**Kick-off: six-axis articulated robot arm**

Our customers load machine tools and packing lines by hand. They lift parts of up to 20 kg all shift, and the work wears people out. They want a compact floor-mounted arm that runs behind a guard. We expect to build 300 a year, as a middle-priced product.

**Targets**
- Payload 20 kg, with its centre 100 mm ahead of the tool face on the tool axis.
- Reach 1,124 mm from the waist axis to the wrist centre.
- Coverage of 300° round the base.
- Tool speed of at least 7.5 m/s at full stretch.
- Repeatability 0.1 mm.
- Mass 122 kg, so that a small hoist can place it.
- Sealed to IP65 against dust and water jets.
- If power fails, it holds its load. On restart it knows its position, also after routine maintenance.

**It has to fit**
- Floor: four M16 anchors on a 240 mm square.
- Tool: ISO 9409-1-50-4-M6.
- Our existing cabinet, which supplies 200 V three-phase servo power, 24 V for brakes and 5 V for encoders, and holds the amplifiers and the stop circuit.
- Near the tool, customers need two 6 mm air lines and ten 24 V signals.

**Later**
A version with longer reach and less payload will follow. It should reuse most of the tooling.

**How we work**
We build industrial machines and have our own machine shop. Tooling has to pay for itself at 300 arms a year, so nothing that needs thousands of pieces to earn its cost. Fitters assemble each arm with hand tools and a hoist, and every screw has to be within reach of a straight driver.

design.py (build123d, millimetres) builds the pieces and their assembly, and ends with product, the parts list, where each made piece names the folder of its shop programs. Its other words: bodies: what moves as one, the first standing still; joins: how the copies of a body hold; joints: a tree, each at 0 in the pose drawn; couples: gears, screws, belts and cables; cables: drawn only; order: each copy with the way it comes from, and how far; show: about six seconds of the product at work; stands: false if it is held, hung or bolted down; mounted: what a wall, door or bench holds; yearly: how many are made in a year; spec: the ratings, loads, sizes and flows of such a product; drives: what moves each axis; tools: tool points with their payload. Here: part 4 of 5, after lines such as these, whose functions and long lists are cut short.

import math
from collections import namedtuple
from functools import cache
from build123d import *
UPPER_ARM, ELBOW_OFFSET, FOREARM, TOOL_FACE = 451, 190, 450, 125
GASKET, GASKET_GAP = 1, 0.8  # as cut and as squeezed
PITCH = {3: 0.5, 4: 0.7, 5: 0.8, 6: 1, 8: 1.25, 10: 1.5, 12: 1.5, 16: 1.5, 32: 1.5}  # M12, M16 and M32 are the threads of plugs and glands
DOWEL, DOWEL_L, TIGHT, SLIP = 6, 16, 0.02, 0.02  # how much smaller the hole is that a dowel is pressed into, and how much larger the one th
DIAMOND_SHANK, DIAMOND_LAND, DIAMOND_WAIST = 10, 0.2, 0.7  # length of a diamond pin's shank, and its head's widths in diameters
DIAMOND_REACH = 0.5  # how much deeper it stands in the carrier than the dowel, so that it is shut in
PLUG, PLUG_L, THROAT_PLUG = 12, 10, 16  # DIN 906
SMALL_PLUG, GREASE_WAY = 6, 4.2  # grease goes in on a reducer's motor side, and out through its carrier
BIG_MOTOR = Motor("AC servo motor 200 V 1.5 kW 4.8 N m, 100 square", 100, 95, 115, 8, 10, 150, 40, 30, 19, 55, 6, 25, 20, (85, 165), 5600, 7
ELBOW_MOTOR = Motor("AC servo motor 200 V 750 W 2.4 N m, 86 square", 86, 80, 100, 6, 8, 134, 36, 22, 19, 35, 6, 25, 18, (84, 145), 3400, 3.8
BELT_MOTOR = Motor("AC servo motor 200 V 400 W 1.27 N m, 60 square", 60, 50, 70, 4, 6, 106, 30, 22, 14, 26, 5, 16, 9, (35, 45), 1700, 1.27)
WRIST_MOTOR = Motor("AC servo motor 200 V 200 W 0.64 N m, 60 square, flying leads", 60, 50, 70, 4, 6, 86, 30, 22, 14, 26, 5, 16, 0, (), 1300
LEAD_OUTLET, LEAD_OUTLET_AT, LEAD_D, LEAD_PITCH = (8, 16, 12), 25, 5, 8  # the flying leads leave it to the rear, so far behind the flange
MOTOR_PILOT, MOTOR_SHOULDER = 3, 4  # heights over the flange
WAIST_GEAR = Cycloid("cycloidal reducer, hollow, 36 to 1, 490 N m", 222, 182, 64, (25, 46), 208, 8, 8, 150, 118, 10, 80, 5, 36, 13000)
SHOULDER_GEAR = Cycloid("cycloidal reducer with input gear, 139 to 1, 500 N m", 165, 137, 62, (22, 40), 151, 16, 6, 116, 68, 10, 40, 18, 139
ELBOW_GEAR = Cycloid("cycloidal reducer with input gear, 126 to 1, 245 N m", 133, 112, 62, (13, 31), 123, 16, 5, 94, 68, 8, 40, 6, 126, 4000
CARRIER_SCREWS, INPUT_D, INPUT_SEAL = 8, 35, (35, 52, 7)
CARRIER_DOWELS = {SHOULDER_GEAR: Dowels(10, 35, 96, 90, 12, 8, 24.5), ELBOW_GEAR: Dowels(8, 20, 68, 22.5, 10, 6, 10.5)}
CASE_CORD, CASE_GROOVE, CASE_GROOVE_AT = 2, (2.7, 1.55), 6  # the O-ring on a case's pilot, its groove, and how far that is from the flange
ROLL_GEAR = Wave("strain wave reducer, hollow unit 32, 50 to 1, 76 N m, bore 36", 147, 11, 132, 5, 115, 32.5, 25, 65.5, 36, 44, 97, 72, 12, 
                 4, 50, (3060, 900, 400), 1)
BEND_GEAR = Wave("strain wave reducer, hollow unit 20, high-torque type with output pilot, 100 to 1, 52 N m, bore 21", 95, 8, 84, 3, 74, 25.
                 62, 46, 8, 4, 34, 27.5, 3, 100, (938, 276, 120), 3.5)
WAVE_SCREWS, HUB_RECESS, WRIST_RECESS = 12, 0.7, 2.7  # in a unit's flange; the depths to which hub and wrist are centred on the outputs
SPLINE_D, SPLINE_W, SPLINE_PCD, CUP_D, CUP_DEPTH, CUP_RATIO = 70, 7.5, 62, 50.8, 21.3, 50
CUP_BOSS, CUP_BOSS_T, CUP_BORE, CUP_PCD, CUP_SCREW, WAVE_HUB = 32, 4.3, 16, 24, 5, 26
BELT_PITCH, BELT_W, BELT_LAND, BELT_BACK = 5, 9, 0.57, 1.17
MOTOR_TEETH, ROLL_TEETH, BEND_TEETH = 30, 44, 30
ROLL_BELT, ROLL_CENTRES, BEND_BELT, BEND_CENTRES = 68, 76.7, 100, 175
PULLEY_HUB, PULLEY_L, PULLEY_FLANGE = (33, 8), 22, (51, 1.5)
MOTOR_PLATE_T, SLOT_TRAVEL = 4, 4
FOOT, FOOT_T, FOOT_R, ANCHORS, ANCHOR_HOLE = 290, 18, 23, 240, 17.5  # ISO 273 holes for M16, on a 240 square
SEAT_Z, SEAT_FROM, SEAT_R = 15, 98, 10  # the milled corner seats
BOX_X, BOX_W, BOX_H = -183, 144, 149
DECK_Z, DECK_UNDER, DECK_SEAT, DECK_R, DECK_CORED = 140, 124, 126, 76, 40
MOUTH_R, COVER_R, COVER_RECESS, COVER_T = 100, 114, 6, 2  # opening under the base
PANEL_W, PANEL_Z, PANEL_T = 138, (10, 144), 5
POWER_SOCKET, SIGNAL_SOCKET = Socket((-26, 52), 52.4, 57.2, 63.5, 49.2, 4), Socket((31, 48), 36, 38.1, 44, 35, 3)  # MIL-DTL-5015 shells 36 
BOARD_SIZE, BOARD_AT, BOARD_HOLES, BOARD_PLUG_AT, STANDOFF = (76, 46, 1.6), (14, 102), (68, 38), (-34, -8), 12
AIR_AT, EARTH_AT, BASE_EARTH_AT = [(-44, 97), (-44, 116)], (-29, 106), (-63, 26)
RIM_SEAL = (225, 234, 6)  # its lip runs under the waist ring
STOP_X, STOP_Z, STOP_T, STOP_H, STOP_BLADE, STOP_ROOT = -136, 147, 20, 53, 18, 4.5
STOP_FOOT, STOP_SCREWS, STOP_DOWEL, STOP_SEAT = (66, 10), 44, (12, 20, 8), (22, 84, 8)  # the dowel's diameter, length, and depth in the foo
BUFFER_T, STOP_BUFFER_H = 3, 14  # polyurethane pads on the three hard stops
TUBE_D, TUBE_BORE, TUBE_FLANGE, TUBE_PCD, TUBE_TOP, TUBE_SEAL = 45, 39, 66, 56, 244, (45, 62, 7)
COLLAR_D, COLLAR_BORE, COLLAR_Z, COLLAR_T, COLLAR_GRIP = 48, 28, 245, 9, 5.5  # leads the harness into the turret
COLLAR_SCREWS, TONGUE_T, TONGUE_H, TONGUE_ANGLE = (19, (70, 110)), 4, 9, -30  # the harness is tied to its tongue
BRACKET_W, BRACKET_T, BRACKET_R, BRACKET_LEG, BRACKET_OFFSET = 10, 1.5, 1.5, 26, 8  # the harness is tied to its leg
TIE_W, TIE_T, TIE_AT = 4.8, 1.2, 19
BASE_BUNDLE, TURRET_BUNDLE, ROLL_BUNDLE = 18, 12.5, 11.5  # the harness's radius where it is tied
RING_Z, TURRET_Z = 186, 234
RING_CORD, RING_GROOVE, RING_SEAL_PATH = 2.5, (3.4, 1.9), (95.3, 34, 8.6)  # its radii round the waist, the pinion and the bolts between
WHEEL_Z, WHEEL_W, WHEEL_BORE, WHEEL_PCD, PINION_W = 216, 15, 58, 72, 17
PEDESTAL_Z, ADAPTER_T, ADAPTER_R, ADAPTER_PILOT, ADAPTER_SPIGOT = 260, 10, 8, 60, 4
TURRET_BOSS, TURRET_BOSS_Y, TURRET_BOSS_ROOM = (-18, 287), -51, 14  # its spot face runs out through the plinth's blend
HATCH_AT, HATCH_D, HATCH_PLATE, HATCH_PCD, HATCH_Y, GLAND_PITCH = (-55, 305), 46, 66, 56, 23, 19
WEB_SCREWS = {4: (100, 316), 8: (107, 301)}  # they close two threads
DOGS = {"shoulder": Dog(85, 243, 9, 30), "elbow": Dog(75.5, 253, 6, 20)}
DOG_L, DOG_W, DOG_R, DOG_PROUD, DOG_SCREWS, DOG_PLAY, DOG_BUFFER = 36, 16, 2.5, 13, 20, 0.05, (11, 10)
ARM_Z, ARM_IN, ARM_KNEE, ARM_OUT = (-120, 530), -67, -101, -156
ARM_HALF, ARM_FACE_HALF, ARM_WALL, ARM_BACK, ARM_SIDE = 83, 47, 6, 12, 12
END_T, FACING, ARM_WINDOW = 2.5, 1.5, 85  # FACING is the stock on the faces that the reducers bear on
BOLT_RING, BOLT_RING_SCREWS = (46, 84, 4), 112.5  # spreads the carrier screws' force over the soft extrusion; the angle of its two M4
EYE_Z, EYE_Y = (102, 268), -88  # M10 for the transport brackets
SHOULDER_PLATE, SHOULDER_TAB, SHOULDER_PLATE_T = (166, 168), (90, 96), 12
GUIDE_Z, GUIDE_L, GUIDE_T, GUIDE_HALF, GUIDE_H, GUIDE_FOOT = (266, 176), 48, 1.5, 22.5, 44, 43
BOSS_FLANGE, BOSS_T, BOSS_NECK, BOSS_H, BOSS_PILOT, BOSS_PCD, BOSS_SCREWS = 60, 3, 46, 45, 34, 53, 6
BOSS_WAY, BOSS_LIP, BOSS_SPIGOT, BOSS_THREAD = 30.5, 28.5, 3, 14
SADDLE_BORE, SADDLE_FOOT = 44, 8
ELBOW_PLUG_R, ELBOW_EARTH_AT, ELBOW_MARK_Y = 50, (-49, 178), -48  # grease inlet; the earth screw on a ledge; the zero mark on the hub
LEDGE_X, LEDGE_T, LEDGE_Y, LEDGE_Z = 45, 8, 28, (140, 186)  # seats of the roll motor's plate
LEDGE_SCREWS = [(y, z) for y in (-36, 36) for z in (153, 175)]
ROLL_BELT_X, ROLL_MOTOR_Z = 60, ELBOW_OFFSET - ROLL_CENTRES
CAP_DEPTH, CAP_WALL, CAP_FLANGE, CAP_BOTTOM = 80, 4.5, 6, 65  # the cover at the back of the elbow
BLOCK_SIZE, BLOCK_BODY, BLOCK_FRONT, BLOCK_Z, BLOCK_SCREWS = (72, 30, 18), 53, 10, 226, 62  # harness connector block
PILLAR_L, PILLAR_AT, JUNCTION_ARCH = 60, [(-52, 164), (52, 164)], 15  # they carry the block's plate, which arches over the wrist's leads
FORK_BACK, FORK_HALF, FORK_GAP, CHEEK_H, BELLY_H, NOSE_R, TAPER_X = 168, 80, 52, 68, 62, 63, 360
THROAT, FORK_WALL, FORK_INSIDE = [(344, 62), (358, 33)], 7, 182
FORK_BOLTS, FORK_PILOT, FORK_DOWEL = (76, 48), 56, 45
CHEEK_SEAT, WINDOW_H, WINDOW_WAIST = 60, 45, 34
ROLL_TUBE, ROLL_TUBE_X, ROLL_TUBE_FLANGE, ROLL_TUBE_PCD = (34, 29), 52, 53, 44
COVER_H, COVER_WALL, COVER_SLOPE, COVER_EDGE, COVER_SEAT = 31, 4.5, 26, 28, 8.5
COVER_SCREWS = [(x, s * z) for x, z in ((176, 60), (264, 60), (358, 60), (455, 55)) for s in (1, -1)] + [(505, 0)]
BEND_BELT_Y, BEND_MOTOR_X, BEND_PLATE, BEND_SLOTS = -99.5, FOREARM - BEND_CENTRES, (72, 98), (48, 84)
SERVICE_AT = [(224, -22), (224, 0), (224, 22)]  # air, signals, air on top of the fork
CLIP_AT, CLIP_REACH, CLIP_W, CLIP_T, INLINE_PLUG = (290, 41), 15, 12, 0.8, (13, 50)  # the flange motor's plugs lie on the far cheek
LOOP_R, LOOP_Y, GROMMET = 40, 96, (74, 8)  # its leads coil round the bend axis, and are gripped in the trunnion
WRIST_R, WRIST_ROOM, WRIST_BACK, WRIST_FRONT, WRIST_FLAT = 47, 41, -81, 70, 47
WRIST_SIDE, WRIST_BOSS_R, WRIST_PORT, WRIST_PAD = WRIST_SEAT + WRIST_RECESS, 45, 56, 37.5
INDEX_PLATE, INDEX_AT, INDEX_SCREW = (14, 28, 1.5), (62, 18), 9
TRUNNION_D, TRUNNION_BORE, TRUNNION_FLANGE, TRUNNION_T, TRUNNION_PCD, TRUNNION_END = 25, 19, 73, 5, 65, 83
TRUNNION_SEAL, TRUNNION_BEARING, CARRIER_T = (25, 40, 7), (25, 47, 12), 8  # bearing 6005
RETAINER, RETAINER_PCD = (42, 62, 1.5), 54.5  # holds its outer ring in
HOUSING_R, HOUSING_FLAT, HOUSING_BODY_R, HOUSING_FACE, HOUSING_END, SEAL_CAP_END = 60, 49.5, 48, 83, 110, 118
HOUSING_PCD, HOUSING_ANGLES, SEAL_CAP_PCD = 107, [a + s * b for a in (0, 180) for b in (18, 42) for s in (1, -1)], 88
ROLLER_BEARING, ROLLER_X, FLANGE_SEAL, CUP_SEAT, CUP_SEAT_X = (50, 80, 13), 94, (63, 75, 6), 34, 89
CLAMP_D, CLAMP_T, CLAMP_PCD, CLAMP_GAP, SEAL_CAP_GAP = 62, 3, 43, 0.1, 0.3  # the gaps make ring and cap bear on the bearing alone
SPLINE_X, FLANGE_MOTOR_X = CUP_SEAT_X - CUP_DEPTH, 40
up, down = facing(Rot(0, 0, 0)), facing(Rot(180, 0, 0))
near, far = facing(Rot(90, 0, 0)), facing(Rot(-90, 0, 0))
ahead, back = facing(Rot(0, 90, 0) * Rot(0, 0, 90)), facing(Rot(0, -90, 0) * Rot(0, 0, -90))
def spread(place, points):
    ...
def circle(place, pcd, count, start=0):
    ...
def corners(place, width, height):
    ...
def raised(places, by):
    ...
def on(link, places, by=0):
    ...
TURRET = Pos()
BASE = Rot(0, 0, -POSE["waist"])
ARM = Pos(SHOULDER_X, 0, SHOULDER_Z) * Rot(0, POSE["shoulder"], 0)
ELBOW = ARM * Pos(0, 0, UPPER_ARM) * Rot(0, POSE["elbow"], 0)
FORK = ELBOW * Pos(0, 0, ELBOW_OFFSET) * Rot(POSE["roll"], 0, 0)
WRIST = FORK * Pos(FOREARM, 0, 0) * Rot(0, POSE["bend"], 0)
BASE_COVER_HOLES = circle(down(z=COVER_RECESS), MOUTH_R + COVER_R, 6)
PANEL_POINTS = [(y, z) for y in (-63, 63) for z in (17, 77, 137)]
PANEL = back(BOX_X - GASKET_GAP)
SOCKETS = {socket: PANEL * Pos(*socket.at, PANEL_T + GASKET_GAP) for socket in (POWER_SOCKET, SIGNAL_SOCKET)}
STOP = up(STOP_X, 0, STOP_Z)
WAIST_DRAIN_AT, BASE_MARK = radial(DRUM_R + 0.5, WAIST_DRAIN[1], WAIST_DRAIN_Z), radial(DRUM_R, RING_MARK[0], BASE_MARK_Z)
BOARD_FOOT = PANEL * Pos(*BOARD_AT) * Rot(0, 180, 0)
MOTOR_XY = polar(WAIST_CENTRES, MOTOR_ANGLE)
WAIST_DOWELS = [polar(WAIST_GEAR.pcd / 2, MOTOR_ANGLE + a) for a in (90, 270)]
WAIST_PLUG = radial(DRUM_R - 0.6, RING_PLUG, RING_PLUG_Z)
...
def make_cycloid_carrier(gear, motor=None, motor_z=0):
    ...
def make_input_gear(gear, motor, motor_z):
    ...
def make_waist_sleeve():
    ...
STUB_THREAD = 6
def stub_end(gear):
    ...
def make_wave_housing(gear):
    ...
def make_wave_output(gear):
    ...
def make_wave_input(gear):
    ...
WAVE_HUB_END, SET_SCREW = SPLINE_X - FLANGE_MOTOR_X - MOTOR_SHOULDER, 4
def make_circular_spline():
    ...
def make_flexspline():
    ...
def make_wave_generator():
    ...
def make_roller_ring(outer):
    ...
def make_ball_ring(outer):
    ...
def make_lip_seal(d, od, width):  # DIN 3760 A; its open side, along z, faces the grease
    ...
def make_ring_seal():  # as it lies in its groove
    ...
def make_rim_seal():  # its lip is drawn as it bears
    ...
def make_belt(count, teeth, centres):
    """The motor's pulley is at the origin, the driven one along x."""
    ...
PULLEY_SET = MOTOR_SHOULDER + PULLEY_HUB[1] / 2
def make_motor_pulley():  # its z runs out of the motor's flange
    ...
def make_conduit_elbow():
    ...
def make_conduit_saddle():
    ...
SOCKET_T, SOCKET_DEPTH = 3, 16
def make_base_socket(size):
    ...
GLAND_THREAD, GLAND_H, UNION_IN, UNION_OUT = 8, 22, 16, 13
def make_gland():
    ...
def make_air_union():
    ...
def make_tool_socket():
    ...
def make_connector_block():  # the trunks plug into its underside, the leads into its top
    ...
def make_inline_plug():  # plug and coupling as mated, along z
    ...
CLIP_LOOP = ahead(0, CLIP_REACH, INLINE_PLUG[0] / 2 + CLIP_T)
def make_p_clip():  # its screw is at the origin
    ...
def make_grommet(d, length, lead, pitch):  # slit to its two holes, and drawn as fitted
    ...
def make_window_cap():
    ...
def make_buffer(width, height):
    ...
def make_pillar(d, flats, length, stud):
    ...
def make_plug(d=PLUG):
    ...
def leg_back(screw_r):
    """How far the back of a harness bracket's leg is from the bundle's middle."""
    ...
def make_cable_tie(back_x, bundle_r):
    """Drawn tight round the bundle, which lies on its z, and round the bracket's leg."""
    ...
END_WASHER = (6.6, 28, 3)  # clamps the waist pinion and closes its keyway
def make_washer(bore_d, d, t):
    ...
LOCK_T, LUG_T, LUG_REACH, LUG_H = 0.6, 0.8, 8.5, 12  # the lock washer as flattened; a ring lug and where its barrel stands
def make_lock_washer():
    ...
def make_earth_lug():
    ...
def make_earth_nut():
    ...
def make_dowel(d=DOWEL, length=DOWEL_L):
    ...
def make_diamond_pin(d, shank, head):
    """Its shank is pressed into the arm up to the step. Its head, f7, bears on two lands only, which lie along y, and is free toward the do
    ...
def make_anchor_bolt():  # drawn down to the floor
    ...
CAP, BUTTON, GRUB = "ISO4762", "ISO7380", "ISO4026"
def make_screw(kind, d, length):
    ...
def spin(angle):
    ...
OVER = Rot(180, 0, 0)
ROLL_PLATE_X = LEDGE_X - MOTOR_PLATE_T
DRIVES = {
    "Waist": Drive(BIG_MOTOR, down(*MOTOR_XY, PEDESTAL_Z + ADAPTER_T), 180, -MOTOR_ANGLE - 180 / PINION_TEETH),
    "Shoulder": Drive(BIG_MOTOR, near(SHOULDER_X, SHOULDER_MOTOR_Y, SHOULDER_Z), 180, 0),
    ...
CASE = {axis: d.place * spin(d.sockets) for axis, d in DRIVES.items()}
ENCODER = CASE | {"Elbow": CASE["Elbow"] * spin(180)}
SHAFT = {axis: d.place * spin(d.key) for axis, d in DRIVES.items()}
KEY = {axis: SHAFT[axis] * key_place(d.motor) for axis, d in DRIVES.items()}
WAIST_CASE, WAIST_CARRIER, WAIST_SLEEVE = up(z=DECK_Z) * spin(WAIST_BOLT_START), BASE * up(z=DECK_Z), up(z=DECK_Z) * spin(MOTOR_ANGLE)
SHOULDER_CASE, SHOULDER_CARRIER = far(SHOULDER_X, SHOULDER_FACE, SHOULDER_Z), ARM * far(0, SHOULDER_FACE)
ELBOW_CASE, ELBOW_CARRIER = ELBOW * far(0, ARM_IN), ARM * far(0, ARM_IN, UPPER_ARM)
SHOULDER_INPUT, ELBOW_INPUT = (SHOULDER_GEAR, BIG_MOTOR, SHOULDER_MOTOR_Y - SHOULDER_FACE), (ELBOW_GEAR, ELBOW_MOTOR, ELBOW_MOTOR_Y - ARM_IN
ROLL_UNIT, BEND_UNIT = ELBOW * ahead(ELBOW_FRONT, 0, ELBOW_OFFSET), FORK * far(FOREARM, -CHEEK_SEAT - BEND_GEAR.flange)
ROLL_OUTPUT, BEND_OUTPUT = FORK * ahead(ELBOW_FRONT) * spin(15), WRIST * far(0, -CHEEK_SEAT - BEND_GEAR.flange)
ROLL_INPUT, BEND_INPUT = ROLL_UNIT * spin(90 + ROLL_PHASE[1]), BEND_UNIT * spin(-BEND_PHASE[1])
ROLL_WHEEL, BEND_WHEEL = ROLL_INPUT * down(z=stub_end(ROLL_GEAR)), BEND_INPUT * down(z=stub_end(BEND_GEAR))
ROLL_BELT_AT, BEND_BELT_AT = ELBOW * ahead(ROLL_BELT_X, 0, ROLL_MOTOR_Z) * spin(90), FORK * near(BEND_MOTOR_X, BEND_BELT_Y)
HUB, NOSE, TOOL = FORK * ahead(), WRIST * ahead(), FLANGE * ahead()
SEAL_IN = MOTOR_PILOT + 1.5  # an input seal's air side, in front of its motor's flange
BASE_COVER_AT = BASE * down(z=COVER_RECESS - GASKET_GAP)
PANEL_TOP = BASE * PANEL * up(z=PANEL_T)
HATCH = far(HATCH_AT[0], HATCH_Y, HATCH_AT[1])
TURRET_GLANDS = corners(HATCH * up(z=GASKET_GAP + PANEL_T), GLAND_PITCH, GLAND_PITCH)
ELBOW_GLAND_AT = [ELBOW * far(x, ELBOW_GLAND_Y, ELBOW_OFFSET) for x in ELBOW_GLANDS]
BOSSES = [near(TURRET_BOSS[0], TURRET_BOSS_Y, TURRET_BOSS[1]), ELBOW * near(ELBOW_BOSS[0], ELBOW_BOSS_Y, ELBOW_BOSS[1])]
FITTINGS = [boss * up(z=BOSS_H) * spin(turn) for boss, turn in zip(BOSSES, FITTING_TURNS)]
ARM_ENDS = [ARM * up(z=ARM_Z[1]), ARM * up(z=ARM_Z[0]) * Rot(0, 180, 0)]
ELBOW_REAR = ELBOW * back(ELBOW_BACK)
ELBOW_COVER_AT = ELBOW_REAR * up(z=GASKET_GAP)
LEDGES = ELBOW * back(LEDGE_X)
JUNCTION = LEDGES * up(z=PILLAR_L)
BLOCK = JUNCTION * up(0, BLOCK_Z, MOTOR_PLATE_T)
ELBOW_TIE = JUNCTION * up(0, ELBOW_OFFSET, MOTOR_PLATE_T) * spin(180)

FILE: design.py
ELBOW_BRACKET = ELBOW_TIE * Pos(ROLL_TUBE_PCD / 2, 0)
TURRET_TIE = COLLAR * up(COLLAR_BORE / 2 - TURRET_BUNDLE, 0, COLLAR_T + TONGUE_H / 2)
INLINE_PLUGS = [FORK * ahead(*(clip * CLIP_LOOP).position) for clip in CLIPS]
CHEEKS = [FORK * near(0, -FORK_HALF), FORK * far(0, FORK_HALF)]
SERVICE = spread(FORK * up(z=BELLY_H - 0.5), SERVICE_AT)
EARTH, BASE_EARTH = PANEL_TOP * Pos(*EARTH_AT), BASE * down(*BASE_EARTH_AT, DECK_SEAT)
EARTH_SEATS = [EARTH * down(z=-PANEL_T), BASE_EARTH, LEDGES * Pos(*ELBOW_EARTH_AT), ARM * ARM_EARTH]
LUGS = [EARTH_SEATS[seat] * up(z=LOCK_T + k * LUG_T) * spin(angle)
        for seat, k, angle in ((0, 0, 100), (0, 1, -100), (1, 0, 180), (1, 1, 20), (2, 0, 90), (3, 0, 45), (3, 1, 135))]
TUBE_ENDS = [BASE * down(z=TUBE_Z - TUBE_FLANGE_T), HUB * up(z=HUB_END + TUBE_FLANGE_T) * spin(-90)]
TUBE_SCREWS = [circle(TUBE_ENDS[0], TUBE_PCD, 4), circle(TUBE_ENDS[1], ROLL_TUBE_PCD, 3)]  # the first of each holds a harness bracket
BOLT_RINGS = [ARM * near(0, ARM_IN - ARM_BACK, z) for z in (0, UPPER_ARM)]
GREASE_PLUGS = raised([WAIST_PLUG, SHOULDER_PLUG], -0.5)
WAIST_DOWEL_AT, FORK_DOWEL_AT = spread(up(z=TURRET_Z - DOWEL_L / 2), WAIST_DOWELS), HUB * up(0, FORK_DOWEL, FORK_BACK - DOWEL_L / 2)
ARM_FACES = {"shoulder": SHOULDER_CARRIER, "elbow": ELBOW_CARRIER}
DOG_AT = {axis: dog_place(axis, face) for axis, face in ARM_FACES.items()}
DOG_BUFFERS = [end * far(0, 0, DOGS[axis].pocket + DOG_PROUD - DOG_BUFFER[1] / 2) for axis in DOGS for end in round_dog(axis, DOG_AT[axis], DOG_L / 2)]
STOP_BUFFERS = [BASE * STOP * spin(turn) * far(0, STOP_BLADE / 2, STOP_H - STOP_BUFFER_H / 2) for turn in (0, 180)]


def arm_dowel(gear, face):
    dowels = CARRIER_DOWELS[gear]
    return carrier_dowels(gear, face)[0] * up(z=dowels.depth - dowels.length) * make_dowel(dowels.d, dowels.length)


def arm_diamond_pin(gear, face):
    d, _, _, angle, depth, shank, head = CARRIER_DOWELS[gear]
    return carrier_dowels(gear, face)[1] * up(z=depth + DIAMOND_REACH - head) * spin(angle) * make_diamond_pin(d, shank, head)


# ================================================================ Screws: the body that they belong to, standard, thread, length, places
# The cap screws of reducers, stops and fork are of class 12.9.
# All are set with threadlocker, which also seals the threads that go through a wall. It is not drawn
def motor_screws(axis, length):
    motor, place = DRIVES[axis][:2]
    return CAP, motor.screw, length, motor_holes(motor, place * down(z=-motor.flange))


def case_screws(gear, place, length):
    return CAP, gear.screw, length, circle(place * down(z=gear.flange[0]), gear.pcd, gear.count)


def carrier_screws(gear, place, grip, length):
    return CAP, gear.carrier_screw, length, circle(place * down(z=-grip), gear.carrier_pcd, CARRIER_SCREWS)


SCREWS = {
    "Base cover screw": ("base", BUTTON, 4, 10, on(BASE, BASE_COVER_HOLES, GASKET_GAP + COVER_T)),
    "Connector plate screw": ("base", CAP, 4, 12, spread(PANEL_TOP, PANEL_POINTS)),
    "Power socket screw": ("base", CAP, 4, 8, socket_holes(POWER_SOCKET, BASE * SOCKETS[POWER_SOCKET] * up(z=SOCKET_T))),
    "Socket screw": ("base", CAP, 3, 8, socket_holes(SIGNAL_SOCKET, BASE * SOCKETS[SIGNAL_SOCKET] * up(z=SOCKET_T))),
    "Board screw": ("base", BUTTON, 3, 6, corners(BASE * BOARD_FOOT * up(z=STANDOFF + BOARD_SIZE[2]), *BOARD_HOLES)),
    "Earth screw": ("base", CAP, 5, 16, raised([EARTH], 1)),
    "Base earth screw": ("base", CAP, 5, 8, raised([BASE_EARTH], LOCK_T + 2 * LUG_T)),
    "Waist stop screw": ("base", CAP, 10, 25, circle(BASE * STOP * up(z=STOP_FOOT[1]), STOP_SCREWS, 2, 90)),
    "Waist drain plug": ("base", GRUB, SMALL_PLUG, 6, [BASE * WAIST_DRAIN_AT]),
    "Waist carrier screw": ("base", *carrier_screws(WAIST_GEAR, WAIST_CARRIER, DECK_Z - DECK_SEAT, 30)),
    "Waist tube screw": ("base", CAP, 4, 12, raised(TUBE_SCREWS[0][:1], BRACKET_T) + TUBE_SCREWS[0][1:]),
    "Waist case screw": ("turret", *case_screws(WAIST_GEAR, WAIST_CASE, 80)),
    "Collar screw": ("turret", CAP, 3, 10, raised(COLLAR_HOLES, COLLAR_GRIP)),
    "Centre gear screw": ("centre gear", CAP, 5, 16, circle(WAIST_SLEEVE * up(z=WHEEL_Z + WHEEL_GRIP - DECK_Z), WHEEL_PCD, 6)),
    "Waist pinion screw": ("waist rotor", CAP, END_SCREW, 16, [SHAFT["Waist"] * up(z=PINION_Z[1] + END_WASHER[2])]),
    "Waist motor screw": ("turret", *motor_screws("Waist", 30)),
    "Gland plate screw": ("turret", CAP, 4, 12, circle(HATCH * up(z=GASKET_GAP + PANEL_T), HATCH_PCD, 4)),
    "Turret boss screw": ("turret", CAP, 3, 8, circle(BOSSES[0] * up(z=BOSS_T), BOSS_PCD, BOSS_SCREWS)),
    "Small web screw": ("turret", CAP, 4, 8, [near(WEB_SCREWS[4][0], TURRET_BOSS_Y, WEB_SCREWS[4][1])]),
    "Large web screw": ("turret", CAP, 8, 12, [near(WEB_SCREWS[8][0], TURRET_BOSS_Y, WEB_SCREWS[8][1])]),
    "Shoulder case screw": ("turret", *case_screws(SHOULDER_GEAR, SHOULDER_CASE, 30)),
    "Shoulder input screw": ("shoulder rotor", CAP, END_SCREW, 20, [SHAFT["Shoulder"] * up(z=input_ends(*SHOULDER_INPUT)[0])]),
    "Shoulder motor screw": ("turret", *motor_screws("Shoulder", 20)),
    **{f"{axis.title()} dog screw": ("arm", CAP, 6, dog.screw, round_dog(axis, DOG_AT[axis] * up(z=dog_grip(axis)), DOG_SCREWS / 2)) for axis, dog in DOGS.items()},
    "Shoulder ring screw": ("arm", CAP, 4, 25, bolt_ring_holes(SHOULDER_GEAR, BOLT_RINGS[0] * up(z=BOLT_RING[2]))),
    "Elbow ring screw": ("arm", CAP, 4, 12, bolt_ring_holes(ELBOW_GEAR, BOLT_RINGS[1] * up(z=BOLT_RING[2]))),

    "Arm drain plug": ("arm", GRUB, SMALL_PLUG, 6, [drain_mouth(face) for face in ARM_FACES.values()]),
    "Arm earth screw": ("arm", CAP, 5, 8, raised(EARTH_SEATS[3:], LOCK_T + 2 * LUG_T)),
    "Shoulder carrier screw": ("arm", *carrier_screws(SHOULDER_GEAR, SHOULDER_CARRIER, SHOULDER_PLATE_T + ARM_BACK + BOLT_RING[2], 40)),
    "Elbow carrier screw": ("arm", *carrier_screws(ELBOW_GEAR, ELBOW_CARRIER, ARM_BACK + BOLT_RING[2], 30)),
    "Top plate screw": ("arm", BUTTON, 4, 10, spread(ARM_ENDS[0] * up(z=END_T), END_POINTS)),
    "Bottom plate screw": ("arm", BUTTON, 4, 10, spread(ARM_ENDS[1] * up(z=END_T), END_POINTS)),
    "Guide screw": ("arm", CAP, 5, 10, on(ARM, GUIDE_HOLES, GUIDE_T)),
    "Saddle screw": ("arm", CAP, 5, 16, on(ARM, SADDLE_HOLES, SADDLE_FOOT)),
    "Transport screw": ("arm", BUTTON, 10, 16, [ARM * ahead(ARM_HALF, EYE_Y, z) for z in EYE_Z]),
    "Elbow case screw": ("elbow", *case_screws(ELBOW_GEAR, ELBOW_CASE, 30)),
    "Elbow input screw": ("elbow rotor", CAP, END_SCREW, 20, [SHAFT["Elbow"] * up(z=input_ends(*ELBOW_INPUT)[0])]),
    "Elbow motor screw": ("elbow", *motor_screws("Elbow", 16)),
    "Elbow boss screw": ("elbow", CAP, 3, 8, circle(BOSSES[1] * up(z=BOSS_T), BOSS_PCD, BOSS_SCREWS)),
    "Elbow cover screw": ("elbow", CAP, 4, 16, spread(ELBOW_COVER_AT * up(z=CAP_FLANGE - 1), CAP_POINTS)),
    "Elbow earth screw": ("elbow", CAP, 5, 8, raised(EARTH_SEATS[2:3], LOCK_T + LUG_T)),
    "Elbow grease plug": ("elbow", GRUB, SMALL_PLUG, 6, [ELBOW * ELBOW_PLUG]),
    "Junction plate screw": ("elbow", CAP, 5, 12, spread(JUNCTION * up(z=MOTOR_PLATE_T), PILLAR_AT)),
    "Elbow bracket screw": ("elbow", BUTTON, 4, 6, raised([ELBOW_BRACKET], BRACKET_T)),
    "Connector block screw": ("elbow", CAP, 4, 8, circle(BLOCK * up(z=4), BLOCK_SCREWS, 2)),
    "Roll reducer screw": ("elbow", CAP, ROLL_GEAR.screw, 20, circle(ROLL_UNIT * up(z=ROLL_GEAR.flange), ROLL_GEAR.pcd, WAVE_SCREWS, 15)),
    "Roll motor screw": ("elbow", *motor_screws("Roll", 10)),
    "Roll plate screw": ("elbow", CAP, 5, 12, spread(ELBOW * back(ROLL_PLATE_X), LEDGE_SCREWS)),
    "Roll set screw": ("roll rotor", GRUB, SET_SCREW, 8, [SHAFT["Roll"] * far(0, BELT_MOTOR.shaft / 2 + 8, PULLEY_SET)]),
    "Roll pulley screw": ("roll input", CAP, ROLL_GEAR.stub_screw, 10, circle(ROLL_WHEEL * up(z=PULLEY_WEB), ROLL_GEAR.stub_pcd, 6)),
    "Hub screw": ("forearm", CAP, ROLL_GEAR.out_screw, 20, circle(HUB * up(z=HUB_SEAT + HUB_GRIP), ROLL_GEAR.out_pcd, ROLL_GEAR.out_count, 15)),
    "Forearm tube screw": ("forearm", BUTTON, 4, 10, raised(TUBE_SCREWS[1][:1], BRACKET_T) + TUBE_SCREWS[1][1:]),
    "Fork bolt": ("forearm", CAP, 8, 30, corners(HUB * up(z=FORK_INSIDE), *FORK_BOLTS)),
    "Bend reducer screw": ("forearm", CAP, BEND_GEAR.screw, 16, circle(BEND_UNIT * OVER, BEND_GEAR.pcd, WAVE_SCREWS)),
    "Bend motor screw": ("forearm", *motor_screws("Bend", 10)),
    "Bend plate screw": ("forearm", CAP, 5, 12, corners(DRIVES["Bend"].place * up(z=MOTOR_PLATE_T), *BEND_SLOTS)),
    "Bend set screw": ("bend rotor", GRUB, SET_SCREW, 8, [SHAFT["Bend"] * far(0, BELT_MOTOR.shaft / 2 + 8, PULLEY_SET)]),
    "Bend pulley screw": ("bend input", CAP, BEND_GEAR.stub_screw, 8, circle(BEND_WHEEL * up(z=BEND_PULLEY_GRIP), BEND_GEAR.stub_pcd, 6)),
    "Bearing carrier screw": ("forearm", CAP, BEND_GEAR.screw, 16, circle(FORK * far(FOREARM, CHEEK_SEAT + CARRIER_T), BEND_GEAR.pcd, WAVE_SCREWS // 2)),
    "Retainer screw": ("forearm", BUTTON, 3, 6, circle(FORK * far(FOREARM, BEARING_END + RETAINER[2]), RETAINER_PCD, 3)),
    "Clip screw": ("forearm", CAP, 4, 10, on(FORK, CLIPS, 2 * CLIP_T)),
    "Near cover screw": ("forearm", CAP, 4, 16, spread(CHEEKS[0] * up(z=GASKET_GAP + COVER_SEAT), COVER_SCREWS)),
    "Far cover screw": ("forearm", CAP, 4, 16, spread(CHEEKS[1] * up(z=GASKET_GAP + COVER_SEAT), COVER_SCREWS)),
    "Wrist body screw": ("wrist", CAP, BEND_GEAR.out_screw, 16, circle(WRIST * far(0, -WRIST_PAD), BEND_GEAR.out_pcd, BEND_GEAR.out_count)),
    "Trunnion screw": ("wrist", CAP, 4, 12, circle(WRIST * far(0, WRIST_SIDE + TRUNNION_T), TRUNNION_PCD, 4, 45)),
    "Index plate screw": ("wrist", BUTTON, 3, 6, [WRIST * p * up(0, INDEX_SCREW, INDEX_PLATE[2]) for p in INDEX_PLATES]),
    "Ear screw": ("wrist", BUTTON, 5, 8, on(WRIST, EARS)),
    "Flange housing screw": ("wrist", CAP, 4, 16, spread(NOSE * up(z=WRIST_FRONT + HOUSING_GRIP), HOUSING_POINTS)),
    "Seal cap screw": ("wrist", CAP, 3, 10, circle(NOSE * up(z=HOUSING_END + SEAL_CAP_GRIP), SEAL_CAP_PCD, 8, 17)),
    "Spline screw": ("wrist", CAP, 3, 25, circle(NOSE * down(z=ADAPTER_HEADS), SPLINE_PCD, WAVE_SCREWS)),
    "Flange motor screw": ("wrist", *motor_screws("Flange", 12)),
    "Clamp ring screw": ("flange", BUTTON, 3, 8, circle(TOOL * down(z=ROLLER_X - CLAMP_T), CLAMP_PCD, 8, 22.5)),
    "Flexspline screw": ("flange", CAP, CUP_SCREW, 12, circle(TOOL * down(z=CUP_SEAT_X - CUP_BOSS_T), CUP_PCD, 8)),
    "Wave generator set screw": ("flange rotor", GRUB, SET_SCREW, 6, [SHAFT["Flange"] * far(0, WRIST_MOTOR.shaft / 2 + 6, MOTOR_SHOULDER + 8)]),
}


def screws(name):
    _, kind, d, length, places = SCREWS[name]
    return [place * make_screw(kind, d, length) for place in places]


if __name__ == "__main__":
    assembly = Compound(children=[
        BASE * make_base(),  # Base-1
        BASE * down(z=COVER_RECESS) * make_base_gasket(),  # Base gasket-1
        BASE_COVER_AT * make_base_cover(),  # Base cover-1
        BASE * back(BOX_X) * make_connector_gasket(),  # Connector gasket-1
        BASE * PANEL * make_connector_plate(),  # Connector plate-1
        BASE * SOCKETS[POWER_SOCKET] * up(z=-GASKET_GAP) * make_power_socket_gasket(),  # Power socket gasket-1
        BASE * SOCKETS[SIGNAL_SOCKET] * up(z=-GASKET_GAP) * make_socket_gasket(),  # Socket gasket-1
        BASE * SOCKETS[POWER_SOCKET] * make_base_socket(POWER_SOCKET),  # Power socket-1
        BASE * SOCKETS[SIGNAL_SOCKET] * make_base_socket(SIGNAL_SOCKET),  # Signal socket-1
        *[place * make_air_union() for place in spread(PANEL_TOP, AIR_AT) + SERVICE[::2]],  # Air union
        *[place * make_pillar(3, 5.5, STANDOFF, PANEL_T) for place in corners(BASE * BOARD_FOOT, *BOARD_HOLES)],  # Standoff
        BASE * BOARD_FOOT * up(z=STANDOFF) * make_battery_board(),  # Battery board-1
        EARTH * make_washer(5.3, 10, 1),  # Earth washer-1
        *[place * make_lock_washer() for place in EARTH_SEATS],  # Earth lock washer
        *[place * make_earth_lug() for place in LUGS],  # Earth lug
        EARTH_SEATS[0] * up(z=LOCK_T + 2 * LUG_T) * make_earth_nut(),  # Earth nut-1
        BASE * STOP * make_waist_stop(),  # Waist stop-1
        BASE * STOP * up(z=STOP_DOWEL[2] - STOP_DOWEL[1]) * make_dowel(*STOP_DOWEL[:2]),  # Stop dowel-1
        *[place * make_buffer(STOP_T, STOP_BUFFER_H) for place in STOP_BUFFERS],  # Waist buffer
        BASE * up(z=TUBE_Z) * make_waist_tube(),  # Waist tube-1
        *[place * make_harness_bracket() for place in [places[0] for places in TUBE_SCREWS] + [ELBOW_BRACKET]],  # Harness bracket
        TUBE_ENDS[0] * up(z=TIE_AT) * make_cable_tie(leg_back(TUBE_PCD / 2), BASE_BUNDLE),  # Waist cable tie-1
        BASE * up(z=RING_Z - RIM_SEAL[2]) * make_rim_seal(),  # Rim seal-1
        BASE * up(-ANCHORS / 2, -ANCHORS / 2, SEAT_Z) * make_anchor_bolt(),  # Anchor bolt-1
        *screws("Base cover screw"),  # Base cover screw
        *screws("Connector plate screw"),  # Connector plate screw
        *screws("Power socket screw"),  # Power socket screw
        *screws("Socket screw"),  # Socket screw
        *screws("Board screw"),  # Board screw
        *screws("Earth screw"),  # Earth screw
        *screws("Base earth screw"),  # Base earth screw
        *screws("Waist stop screw"),  # Waist stop screw
        *screws("Waist drain plug"),  # Waist drain plug
        *screws("Waist carrier screw"),  # Waist carrier screw
        *screws("Waist tube screw"),  # Waist tube screw
        WAIST_CARRIER * make_cycloid_carrier(WAIST_GEAR),  # Waist reducer carrier-1
        WAIST_CASE * make_cycloid_case(WAIST_GEAR),  # Waist reducer case-1
        WAIST_CASE * case_groove(WAIST_GEAR) * make_case_seal(WAIST_GEAR),  # Waist case seal-1
        WAIST_SLEEVE * make_waist_sleeve(),  # Waist reducer sleeve-1
        WAIST_SLEEVE * up(z=WHEEL_Z - DECK_Z) * make_centre_gear(),  # Centre gear-1
        TURRET * make_waist_ring(),  # Waist ring-1
        up(z=TURRET_Z - RING_GROOVE[1] / 2) * make_ring_seal(),  # Ring seal-1
        *[place * make_dowel() for place in WAIST_DOWEL_AT + [FORK_DOWEL_AT]],  # Dowel
        TURRET * make_turret(),  # Turret-1
        COLLAR * make_harness_collar(),  # Harness collar-1
        TURRET_TIE * make_cable_tie(TURRET_BUNDLE + TONGUE_T, TURRET_BUNDLE),  # Turret cable tie-1
        *screws("Collar screw"),  # Collar screw
        down(z=TURRET_Z + TUBE_SEAL[2] + 0.5) * make_lip_seal(*TUBE_SEAL),  # Tube seal-1
        up(*MOTOR_XY, PEDESTAL_Z) * make_waist_motor_adapter(),  # Waist motor adapter-1
        *[place * make_lip_seal(*INPUT_SEAL) for place in [CASE[axis] * up(z=SEAL_IN) for axis in ("Waist", "Shoulder", "Elbow")]],  # Input seal
        CASE["Waist"] * make_motor_stator(BIG_MOTOR),  # Waist motor stator-1
        CASE["Waist"] * make_motor_brake(BIG_MOTOR),  # Waist motor brake-1
        ENCODER["Waist"] * make_motor_encoder(BIG_MOTOR),  # Waist motor encoder-1
        SHAFT["Waist"] * make_motor_rotor(BIG_MOTOR),  # Waist motor rotor-1
        KEY["Waist"] * make_key(BIG_MOTOR),  # Waist key-1
        *screws("Waist motor screw"),  # Waist motor screw
        SHAFT["Waist"] * make_waist_pinion(),  # Waist pinion-1
        SHAFT["Waist"] * up(z=PINION_Z[1]) * make_washer(*END_WASHER),  # Pinion washer-1
        *screws("Waist case screw"),  # Waist case screw
        *screws("Centre gear screw"),  # Centre gear screw
        *screws("Waist pinion screw"),  # Waist pinion screw
        HATCH * make_gland_gasket(),  # Gland gasket-1
        HATCH * up(z=GASKET_GAP) * make_gland_plate(),  # Gland plate-1
        *[place * make_gland() for place in TURRET_GLANDS + ELBOW_GLAND_AT],  # Gland
        *[place * make_conduit_boss() for place in BOSSES],  # Conduit boss
        *[place * make_plug() for place in GREASE_PLUGS],  # Grease plug
        *[place * make_cable_bush() for place in BOSSES],  # Cable bush
        *[place * make_conduit_elbow() for place in FITTINGS],  # Conduit elbow
        *screws("Gland plate screw"),  # Gland plate screw
        *screws("Turret boss screw"),  # Turret boss screw
        *screws("Small web screw"),  # Small web screw
        *screws("Large web screw"),  # Large web screw
        SHOULDER_CASE * make_cycloid_case(SHOULDER_GEAR),  # Shoulder reducer case-1
        SHOULDER_CASE * case_groove(SHOULDER_GEAR) * make_case_seal(SHOULDER_GEAR),  # Shoulder case seal-1
        SHOULDER_CARRIER * make_cycloid_carrier(*SHOULDER_INPUT),  # Shoulder reducer carrier-1
        SHAFT["Shoulder"] * make_input_gear(*SHOULDER_INPUT),  # Shoulder input gear-1
        CASE["Shoulder"] * make_motor_stator(BIG_MOTOR),  # Shoulder motor stator-1
        CASE["Shoulder"] * make_motor_brake(BIG_MOTOR),  # Shoulder motor brake-1
        ENCODER["Shoulder"] * make_motor_encoder(BIG_MOTOR),  # Shoulder motor encoder-1
        SHAFT["Shoulder"] * make_motor_rotor(BIG_MOTOR),  # Shoulder motor rotor-1
        KEY["Shoulder"] * make_key(BIG_MOTOR),  # Shoulder key-1
        *screws("Shoulder motor screw"),  # Shoulder motor screw
        ARM * near(0, SHOULDER_FACE) * make_shoulder_plate(),  # Shoulder plate-1
        ARM * make_upper_arm(),  # Upper arm-1
        BOLT_RINGS[0] * make_shoulder_bolt_ring(),  # Shoulder bolt ring-1
        BOLT_RINGS[1] * make_elbow_bolt_ring(),  # Elbow bolt ring-1
        arm_dowel(SHOULDER_GEAR, SHOULDER_CARRIER),  # Shoulder dowel-1
        arm_diamond_pin(SHOULDER_GEAR, SHOULDER_CARRIER),  # Shoulder diamond pin-1
        arm_dowel(ELBOW_GEAR, ELBOW_CARRIER),  # Elbow dowel-1
        arm_diamond_pin(ELBOW_GEAR, ELBOW_CARRIER),  # Elbow diamond pin-1
        DOG_AT["shoulder"] * make_shoulder_dog(),  # Shoulder dog-1
        DOG_AT["elbow"] * make_elbow_dog(),  # Elbow dog-1
        *[place * make_buffer(*DOG_BUFFER) for place in DOG_BUFFERS],  # Dog buffer
        *[place * make_window_cap() for place in [ARM * near(0, WEB_Y + ARM_WALL, z) for z in (0, UPPER_ARM)]],  # Window cap
        ARM * near(0, STRIP_Y, CONDUIT_JOINT) * make_arm_grommet(),  # Arm grommet-1
        ARM * near(0, WEB_Y) * make_arm_strip(),  # Arm strip-1
        *[place * make_arm_end_plate() for place in ARM_ENDS],  # Arm end plate
        *[place * make_conduit_guide() for place in on(ARM, GUIDES)],  # Conduit guide
        *[place * make_conduit_saddle() for place in on(ARM, SADDLES)],  # Conduit saddle
        *screws("Shoulder case screw"),  # Shoulder case screw
        *screws("Shoulder input screw"),  # Shoulder input screw
        *screws("Shoulder dog screw"),  # Shoulder dog screw
        *screws("Shoulder ring screw"),  # Shoulder ring screw
        *screws("Shoulder carrier screw"),  # Shoulder carrier screw
        *screws("Elbow dog screw"),  # Elbow dog screw
        *screws("Elbow ring screw"),  # Elbow ring screw
        *screws("Arm drain plug"),  # Arm drain plug
        *screws("Arm earth screw"),  # Arm earth screw
        *screws("Elbow carrier screw"),  # Elbow carrier screw
        *screws("Top plate screw"),  # Top plate screw
        *screws("Bottom plate screw"),  # Bottom plate screw
        *screws("Guide screw"),  # Guide screw
        *screws("Saddle screw"),  # Saddle screw
        *screws("Transport screw"),  # Transport screw
        ELBOW * make_elbow_housing(),  # Elbow housing-1
        ELBOW_CASE * make_cycloid_case(ELBOW_GEAR),  # Elbow reducer case-1
        ELBOW_CASE * case_groove(ELBOW_GEAR) * make_case_seal(ELBOW_GEAR),  # Elbow case seal-1
        ELBOW_CARRIER * make_cycloid_carrier(*ELBOW_INPUT),  # Elbow reducer carrier-1
        SHAFT["Elbow"] * make_input_gear(*ELBOW_INPUT),  # Elbow input gear-1
        CASE["Elbow"] * make_motor_stator(ELBOW_MOTOR),  # Elbow motor stator-1
        CASE["Elbow"] * make_motor_brake(ELBOW_MOTOR),  # Elbow motor brake-1
        ENCODER["Elbow"] * make_motor_encoder(ELBOW_MOTOR),  # Elbow motor encoder-1
        SHAFT["Elbow"] * make_motor_rotor(ELBOW_MOTOR),  # Elbow motor rotor-1
        KEY["Elbow"] * make_key(ELBOW_MOTOR),  # Elbow key-1
        *screws("Elbow motor screw"),  # Elbow motor screw
        ELBOW_REAR * make_elbow_gasket(),  # Elbow gasket-1
        ELBOW_COVER_AT * make_elbow_cover(),  # Elbow cover-1
        *[place * make_pillar(5, 8, PILLAR_L, LEDGE_T) for place in spread(LEDGES, PILLAR_AT)],  # Junction pillar
        JUNCTION * make_junction_plate(),  # Junction plate-1
        BLOCK * make_connector_block(),  # Connector block-1
        ELBOW_TIE * up(z=TIE_AT) * make_cable_tie(leg_back(ROLL_TUBE_PCD / 2), ROLL_BUNDLE),  # Elbow cable tie-1
        ELBOW * BELT_PLUG * make_plug(),  # Belt plug-1
        *screws("Elbow grease plug"),  # Elbow grease plug
        *screws("Junction plate screw"),  # Junction plate screw
        *screws("Elbow bracket screw"),  # Elbow bracket screw
        *screws("Elbow case screw"),  # Elbow case screw
        *screws("Elbow input screw"),  # Elbow input screw
        *screws("Elbow boss screw"),  # Elbow boss screw
        *screws("Elbow cover screw"),  # Elbow cover screw
        *screws("Elbow earth screw"),  # Elbow earth screw
        *screws("Connector block screw"),  # Connector block screw
        ROLL_UNIT * spin(15) * make_wave_housing(ROLL_GEAR),  # Roll reducer housing-1
        ROLL_OUTPUT * make_wave_output(ROLL_GEAR),  # Roll reducer output-1
        ROLL_INPUT * make_wave_input(ROLL_GEAR),  # Roll reducer input-1
        ROLL_WHEEL * make_roll_pulley(),  # Roll pulley-1
        ELBOW * ahead(ROLL_PLATE_X, 0, ROLL_MOTOR_Z) * make_roll_motor_plate(),  # Roll motor plate-1
        CASE["Roll"] * make_motor_stator(BELT_MOTOR),  # Roll motor stator-1
        CASE["Roll"] * make_motor_brake(BELT_MOTOR),  # Roll motor brake-1
        ENCODER["Roll"] * make_motor_encoder(BELT_MOTOR),  # Roll motor encoder-1
        SHAFT["Roll"] * make_motor_rotor(BELT_MOTOR),  # Roll motor rotor-1
        KEY["Roll"] * make_key(BELT_MOTOR),  # Roll key-1
        *screws("Roll motor screw"),  # Roll motor screw
        *[place * make_motor_pulley() for place in (SHAFT["Roll"], SHAFT["Bend"])],  # Motor pulley
        ROLL_BELT_AT * make_belt(ROLL_BELT, ROLL_TEETH, ROLL_CENTRES),  # Roll belt-1
        *screws("Roll reducer screw"),  # Roll reducer screw
        *screws("Roll plate screw"),  # Roll plate screw
        *screws("Roll set screw"),  # Roll set screw
        *screws("Roll pulley screw"),  # Roll pulley screw
        HUB * make_forearm_hub(),  # Forearm hub-1
        HUB * make_forearm_tube(),  # Forearm tube-1
        TUBE_ENDS[1] * up(z=TIE_AT) * make_cable_tie(leg_back(ROLL_TUBE_PCD / 2), ROLL_BUNDLE),  # Forearm cable tie-1
        FORK * make_fork(),  # Fork-1
        *[place * make_plug(THROAT_PLUG) for place in corners(FORK * ahead(THROAT_PLUG_X), *FORK_BOLTS)],  # Throat plug
        SERVICE[1] * make_tool_socket(),  # Tool socket-1
        *[place * make_fork_gasket() for place in CHEEKS],  # Fork gasket
        *[place * make_fork_cover() for place in raised(CHEEKS, GASKET_GAP)],  # Fork cover
        *screws("Hub screw"),  # Hub screw
        *screws("Forearm tube screw"),  # Forearm tube screw
        *screws("Fork bolt"),  # Fork bolt
        *screws("Near cover screw"),  # Near cover screw
        *screws("Far cover screw"),  # Far cover screw
        BEND_UNIT * make_wave_housing(BEND_GEAR),  # Bend reducer housing-1
        BEND_OUTPUT * make_wave_output(BEND_GEAR),  # Bend reducer output-1
        BEND_INPUT * make_wave_input(BEND_GEAR),  # Bend reducer input-1
        BEND_WHEEL * make_bend_pulley(),  # Bend pulley-1
        DRIVES["Bend"].place * make_bend_motor_plate(),  # Bend motor plate-1
        CASE["Bend"] * make_motor_stator(BELT_MOTOR),  # Bend motor stator-1
        CASE["Bend"] * make_motor_brake(BELT_MOTOR),  # Bend motor brake-1
        ENCODER["Bend"] * make_motor_encoder(BELT_MOTOR),  # Bend motor encoder-1
        SHAFT["Bend"] * make_motor_rotor(BELT_MOTOR),  # Bend motor rotor-1
        KEY["Bend"] * make_key(BELT_MOTOR),  # Bend key-1
        *screws("Bend motor screw"),  # Bend motor screw
        BEND_BELT_AT * make_belt(BEND_BELT, BEND_TEETH, BEND_CENTRES),  # Bend belt-1
        FORK * far(FOREARM) * make_bearing_carrier(),  # Bearing carrier-1
        FORK * far(FOREARM, CHEEK_SEAT + 2) * make_lip_seal(*TRUNNION_SEAL),  # Trunnion seal-1
        FORK * far(FOREARM, BEARING_Y) * make_ball_ring(outer=True),  # Trunnion bearing outer ring-1
        WRIST * far(0, BEARING_Y) * make_ball_ring(outer=False),  # Trunnion bearing inner ring-1

        FORK * far(FOREARM, BEARING_END) * make_bearing_retainer(),  # Bearing retainer-1
        *screws("Retainer screw"),  # Retainer screw
        *[place * make_inline_plug() for place in INLINE_PLUGS],  # Wrist plug
        *[place * make_p_clip() for place in on(FORK, CLIPS)],  # Plug clip
        *screws("Clip screw"),  # Clip screw
        *screws("Bend reducer screw"),  # Bend reducer screw
        *screws("Bend plate screw"),  # Bend plate screw
        *screws("Bend set screw"),  # Bend set screw
        *screws("Bend pulley screw"),  # Bend pulley screw
        *screws("Bearing carrier screw"),  # Bearing carrier screw
        WRIST * make_wrist_body(),  # Wrist body-1
        WRIST * far() * make_wrist_trunnion(),  # Wrist trunnion-1
        WRIST * far(0, GROMMET[0]) * spin(90) * make_grommet(TRUNNION_BORE, GROMMET[1], LEAD_D, LEAD_PITCH),  # Trunnion grommet-1
        *[place * make_index_plate() for place in on(WRIST, INDEX_PLATES)],  # Index plate
        *screws("Wrist body screw"),  # Wrist body screw
        *screws("Trunnion screw"),  # Trunnion screw
        *screws("Index plate screw"),  # Index plate screw
        *screws("Ear screw"),  # Ear screw
        NOSE * make_flange_housing(),  # Flange housing-1
        NOSE * make_seal_cap(),  # Seal cap-1
        NOSE * make_flange_motor_adapter(),  # Flange motor adapter-1
        NOSE * down(z=SEAL_X + FLANGE_SEAL[2]) * make_lip_seal(*FLANGE_SEAL),  # Flange seal-1
        NOSE * up(z=ROLLER_X) * make_roller_ring(outer=True),  # Flange bearing outer ring-1
        TOOL * up(z=ROLLER_X) * make_roller_ring(outer=False),  # Flange bearing inner ring-1
        NOSE * down(z=SPLINE_X) * make_circular_spline(),  # Circular spline-1
        TOOL * down(z=SPLINE_X) * make_flexspline(),  # Flexspline-1
        NOSE * down(z=SPLINE_X) * make_wave_generator(),  # Wave generator-1
        CASE["Flange"] * make_motor_stator(WRIST_MOTOR),  # Flange motor stator-1
        CASE["Flange"] * make_motor_brake(WRIST_MOTOR),  # Flange motor brake-1
        ENCODER["Flange"] * make_motor_encoder(WRIST_MOTOR),  # Flange motor encoder-1
        SHAFT["Flange"] * make_motor_rotor(WRIST_MOTOR),  # Flange motor rotor-1
        KEY["Flange"] * make_key(WRIST_MOTOR),  # Flange key-1
        *screws("Flange motor screw"),  # Flange motor screw
        TOOL * make_clamp_ring(),  # Clamp ring-1
        TOOL * make_tool_flange(),  # Tool flange-1
        *screws("Flange housing screw"),  # Flange housing screw
        *screws("Seal cap screw"),  # Seal cap screw
        *screws("Spline screw"),  # Spline screw
        *screws("Clamp ring screw"),  # Clamp ring screw
        *screws("Flexspline screw"),  # Flexspline screw
        *screws("Wave generator set screw"),  # Wave generator set screw
    ])


# ================================================================ The product
WHITE, BLUE, GREY, BLACK = "#f0f0ec paint", "#1746b4 paint", "#9aa09c paint", "black plastic"
IRON, CAST_AL, AL, SHEET_AL, STAINLESS, SHEET_304 = "cast iron", "aluminium A356", "aluminium 6061-T6", "aluminium 5052-H32", "stainless steel 303", "stainless steel 304"
MADE = {
    "Base": (IRON, WHITE), "Base cover": ("mild steel S235", WHITE), "Connector plate": (SHEET_AL, "aluminium"), "Battery board": ("FR4", "green plastic"),
    "Waist stop": ("steel C45", "blackened steel"), "Waist tube": ("steel C45", "bright steel"), "Waist ring": (CAST_AL, BLUE),
    "Centre gear": ("alloy steel 42CrMo4", "bright steel"), "Waist pinion": ("alloy steel 42CrMo4", "bright steel"),
    "Waist motor adapter": (AL, "aluminium"),
    "Turret": (IRON, WHITE), "Gland plate": (SHEET_AL, "aluminium"), "Conduit boss": (STAINLESS, "stainless steel"), "Cable bush": ("acetal (POM)", "white plastic"),
    "Harness bracket": (SHEET_304, "stainless steel"), "Shoulder bolt ring": ("structural steel S355", "zinc steel"),
    "Elbow bolt ring": ("structural steel S355", "zinc steel"),
    "Shoulder plate": (AL, "aluminium"), "Upper arm": ("aluminium 6063-T6", "aluminium"), "Arm strip": (SHEET_AL, "aluminium"),
    "Arm end plate": (SHEET_AL, "aluminium"), "Arm grommet": ("rubber NBR", "black rubber"),
    "Conduit guide": (SHEET_304, "stainless steel"), "Elbow housing": (CAST_AL, BLUE), "Elbow cover": (CAST_AL, BLUE),
    "Roll motor plate": ("mild steel S235", "zinc steel"), "Bend motor plate": ("mild steel S235", "zinc steel"), "Roll pulley": (AL, "aluminium"),
    "Bend pulley": (AL, "aluminium"),
    "Forearm hub": (AL, BLUE), "Forearm tube": ("acetal (POM)", "white plastic"), "Fork": (CAST_AL, GREY), "Fork cover": (CAST_AL, BLUE),
    "Wrist body": (CAST_AL, BLUE), "Index plate": (SHEET_304, "stainless steel"), "Wrist trunnion": (STAINLESS, "stainless steel"),
    "Bearing carrier": (AL, "aluminium"),
    "Bearing retainer": (SHEET_304, "stainless steel"),
    "Flange housing": (STAINLESS, "stainless steel"), "Seal cap": (STAINLESS, "stainless steel"), "Tool flange": (STAINLESS, "stainless steel"),
    "Clamp ring": ("steel C45", "bright steel"), "Flange motor adapter": (AL, "aluminium"),
    **{f"{name} gasket": ("rubber NBR", "black rubber") for name in ("Base", "Connector", "Socket", "Gland", "Elbow", "Fork", "Power socket")},
    "Shoulder dog": ("steel C45", "blackened steel"), "Elbow dog": ("steel C45", "blackened steel"), "Harness collar": ("acetal (POM)", "white plastic"),
    "Junction plate": ("mild steel S235", "zinc steel"),
}


def xyz(place, *point):
    return [round(v, 3) for v in (place * Pos(*point)).position]


def way(place, *direction):
    return [round(v, 5) for v in (place * Pos(*(direction or (0, 0, 1)))).position - place.position]


def threads(places, d, depth, male=False, pitch=None):
    return [{"male": male, "d": d, "pitch": pitch or PITCH[d], "from": xyz(p), "to": xyz(p, 0, 0, -depth)} for p in places]


def bought(name, material, finish, grams, tapped_holes=None):
    return {"bought": name, "material": material, "finish": finish, "grams": round(grams, 1), **({"threads": tapped_holes} if tapped_holes else {})}


def lip_seal(size, grams):
    return bought("rotary shaft seal {} x {} x {}, type A, nbr".format(*size), "rubber", "black rubber", grams)


def diamond_pin(gear, grams):
    pin = CARRIER_DOWELS[gear]
    return bought(f"diamond locating pin {pin.d} x {pin.head}, press-fit shank {pin.shank} x {DIAMOND_SHANK}, head f7, hardened", "alloy steel", "ground steel", grams)


def buffer(width, height):
    return bought(f"polyurethane buffer pad {width} x {height} x {BUFFER_T}, 95 Shore A", "TPU", "#c8a23c plastic", 0.0012 * width * height * BUFFER_T)


def belt(count):
    return {**bought(f"timing belt round-tooth 5 mm, 9 wide, endless, {count * BELT_PITCH} long, {count} teeth", "rubber", "black rubber",
                     0.15 * count), "flexible": True}


def motor_pieces(axis):
    motor = DRIVES[axis].motor
    name = f"{motor.name}, sealed shaft {motor.shaft} x {motor.reach}, with 24 V brake of {motor.holds} N m, absolute encoder and thermal protector"
    end = threads([up(z=motor.reach)], END_SCREW, END_THREAD) if motor.key == 6 else None
    return {f"{axis} motor stator": bought(name, "steel", "black paint", 0.56 * motor.grams),
            f"{axis} motor rotor": bought(name, "steel", "bright steel", 0.22 * motor.grams, end),
            f"{axis} motor brake": bought(name, "steel", "black paint", 0.17 * motor.grams),
            f"{axis} motor encoder": bought(name, "aluminium", BLACK, 0.05 * motor.grams),
            f"{axis} key": bought(f"motor key {motor.key} x {motor.key} x {motor.key_l}, round ends", "steel C45", "bright steel", motor.key**2 * motor.key_l * 0.0074)}


def cycloid_pieces(axis, gear, input_name, input_threads=None, more_threads=()):
    output = threads(circle(down(), gear.carrier_pcd, CARRIER_SCREWS), gear.carrier_screw, CARRIER_THREAD) + list(more_threads)
    return {f"{axis} reducer case": bought(gear.name, "alloy steel", "grey steel", 0.38 * gear.grams),
            f"{axis} reducer carrier": bought(gear.name, "alloy steel", "bright steel", 0.56 * gear.grams, output),
            input_name: bought(gear.name, "alloy steel", "bright steel", 0.06 * gear.grams, input_threads),
            f"{axis} case seal": {"bought": f"ORING {case_seal_bore(gear)}x{CASE_CORD}"}}


def wave_pieces(axis, gear):
    output = threads(circle(up(z=gear.face), gear.out_pcd, gear.out_count), gear.out_screw, 7.5)
    stub = threads(circle(down(z=stub_end(gear)), gear.stub_pcd, 6), gear.stub_screw, STUB_THREAD)
    parts = zip(("housing", "output", "input"), ("grey steel", "bright steel", "bright steel"), gear.grams, (None, output, stub))
    return {f"{axis} reducer {part}": bought(gear.name, "alloy steel", finish, grams, holes) for part, finish, grams, holes in parts}


CUP_SET = "strain wave reducer, cup set size 20, long hub with Oldham coupling, bore 14, 50 to 1, 25 N m"
ROLLERS = "crossed roller bearing 50 x 80 x 13, split outer ring, 20.9 kN"
PLATED_SCREWS = ("Guide screw", "Saddle screw", "Turret boss screw", "Elbow boss screw", "Index plate screw", "Ear screw", "Near cover screw",
                 "Far cover screw", "Earth screw", "Base earth screw", "Arm earth screw", "Elbow earth screw")
M12_STUD = threads([up()], 12, GLAND_THREAD, male=True)
SCREW_PLUG = {d: bought(f"headless screw plug DIN906 M{d}x1.5, hexagon socket {d // 2}", "mild steel S235", "zinc steel", d * d / 20,
                        threads([up()], d, PLUG_L, male=True)) for d in (PLUG, THROAT_PLUG)}
CABLE_TIE = {**bought("cable tie 4.8 x 200, cut off after closing", "PA6", BLACK, 1), "flexible": True}
PIECES = {
    **{name: {"folder": name.lower().replace(" ", "_"), "material": material, "finish": finish} for name, (material, finish) in MADE.items()},
    **{name: piece for axis in DRIVES for name, piece in motor_pieces(axis).items()},
    **cycloid_pieces("Waist", WAIST_GEAR, "Waist reducer sleeve", threads(circle(up(z=WHEEL_Z - DECK_Z), WHEEL_PCD, 6), 5, 9),
                     threads(circle(down(z=-WAIST_GEAR.pilot_h), TUBE_PCD, 4), 4, 9)),
    **cycloid_pieces("Shoulder", SHOULDER_GEAR, "Shoulder input gear"),
    **cycloid_pieces("Elbow", ELBOW_GEAR, "Elbow input gear"),
    **wave_pieces("Roll", ROLL_GEAR),
    **wave_pieces("Bend", BEND_GEAR),
    "Circular spline": bought(CUP_SET, "cast iron", "grey steel", 130),
    "Flexspline": bought(CUP_SET, "alloy steel", "bright steel", 56),
    "Wave generator": bought(CUP_SET, "bearing steel", "bright steel", 120, threads([near(0, -WAVE_HUB / 2, WAVE_HUB_END - 8)], SET_SCREW, 6)),
    "Flange bearing outer ring": bought(ROLLERS, "bearing steel", "ground steel", 156.8),
    "Flange bearing inner ring": bought(ROLLERS, "bearing steel", "ground steel", 113.2),
    "Trunnion bearing outer ring": {"bought": "BEARING 6005"},
    "Trunnion bearing inner ring": {"bought": "BEARING 6005"},
    "Input seal": lip_seal(INPUT_SEAL, 18), "Tube seal": lip_seal(TUBE_SEAL, 25), "Trunnion seal": lip_seal(TRUNNION_SEAL, 12),
    "Flange seal": lip_seal(FLANGE_SEAL, 17),
    "Ring seal": bought(f"round sealing cord {RING_CORD}, joined endless, {ring_seal_face().outer_wire().length:.0f} long, nbr", "rubber NBR", "black rubber", 4),
    "Rim seal": bought("axial lip seal {} x {} x {}, held on its outside, nbr".format(*RIM_SEAL), "rubber NBR", "black rubber", 16),
    "Roll belt": belt(ROLL_BELT), "Bend belt": belt(BEND_BELT),
    "Motor pulley": bought("timing pulley HTD 5M, 30 teeth, 9 mm belt, bore 14, keyway", "aluminium", "aluminium", 72,
                           threads([far(0, PULLEY_HUB[0] / 2, PULLEY_SET)], SET_SCREW, 9.5)),
    "Conduit elbow": bought("swivel elbow 90 degrees for corrugated conduit 40, M32 x 1.5, IP66", "PA6", BLACK, 75, threads([up()], 32, BOSS_THREAD - 2, male=True)),
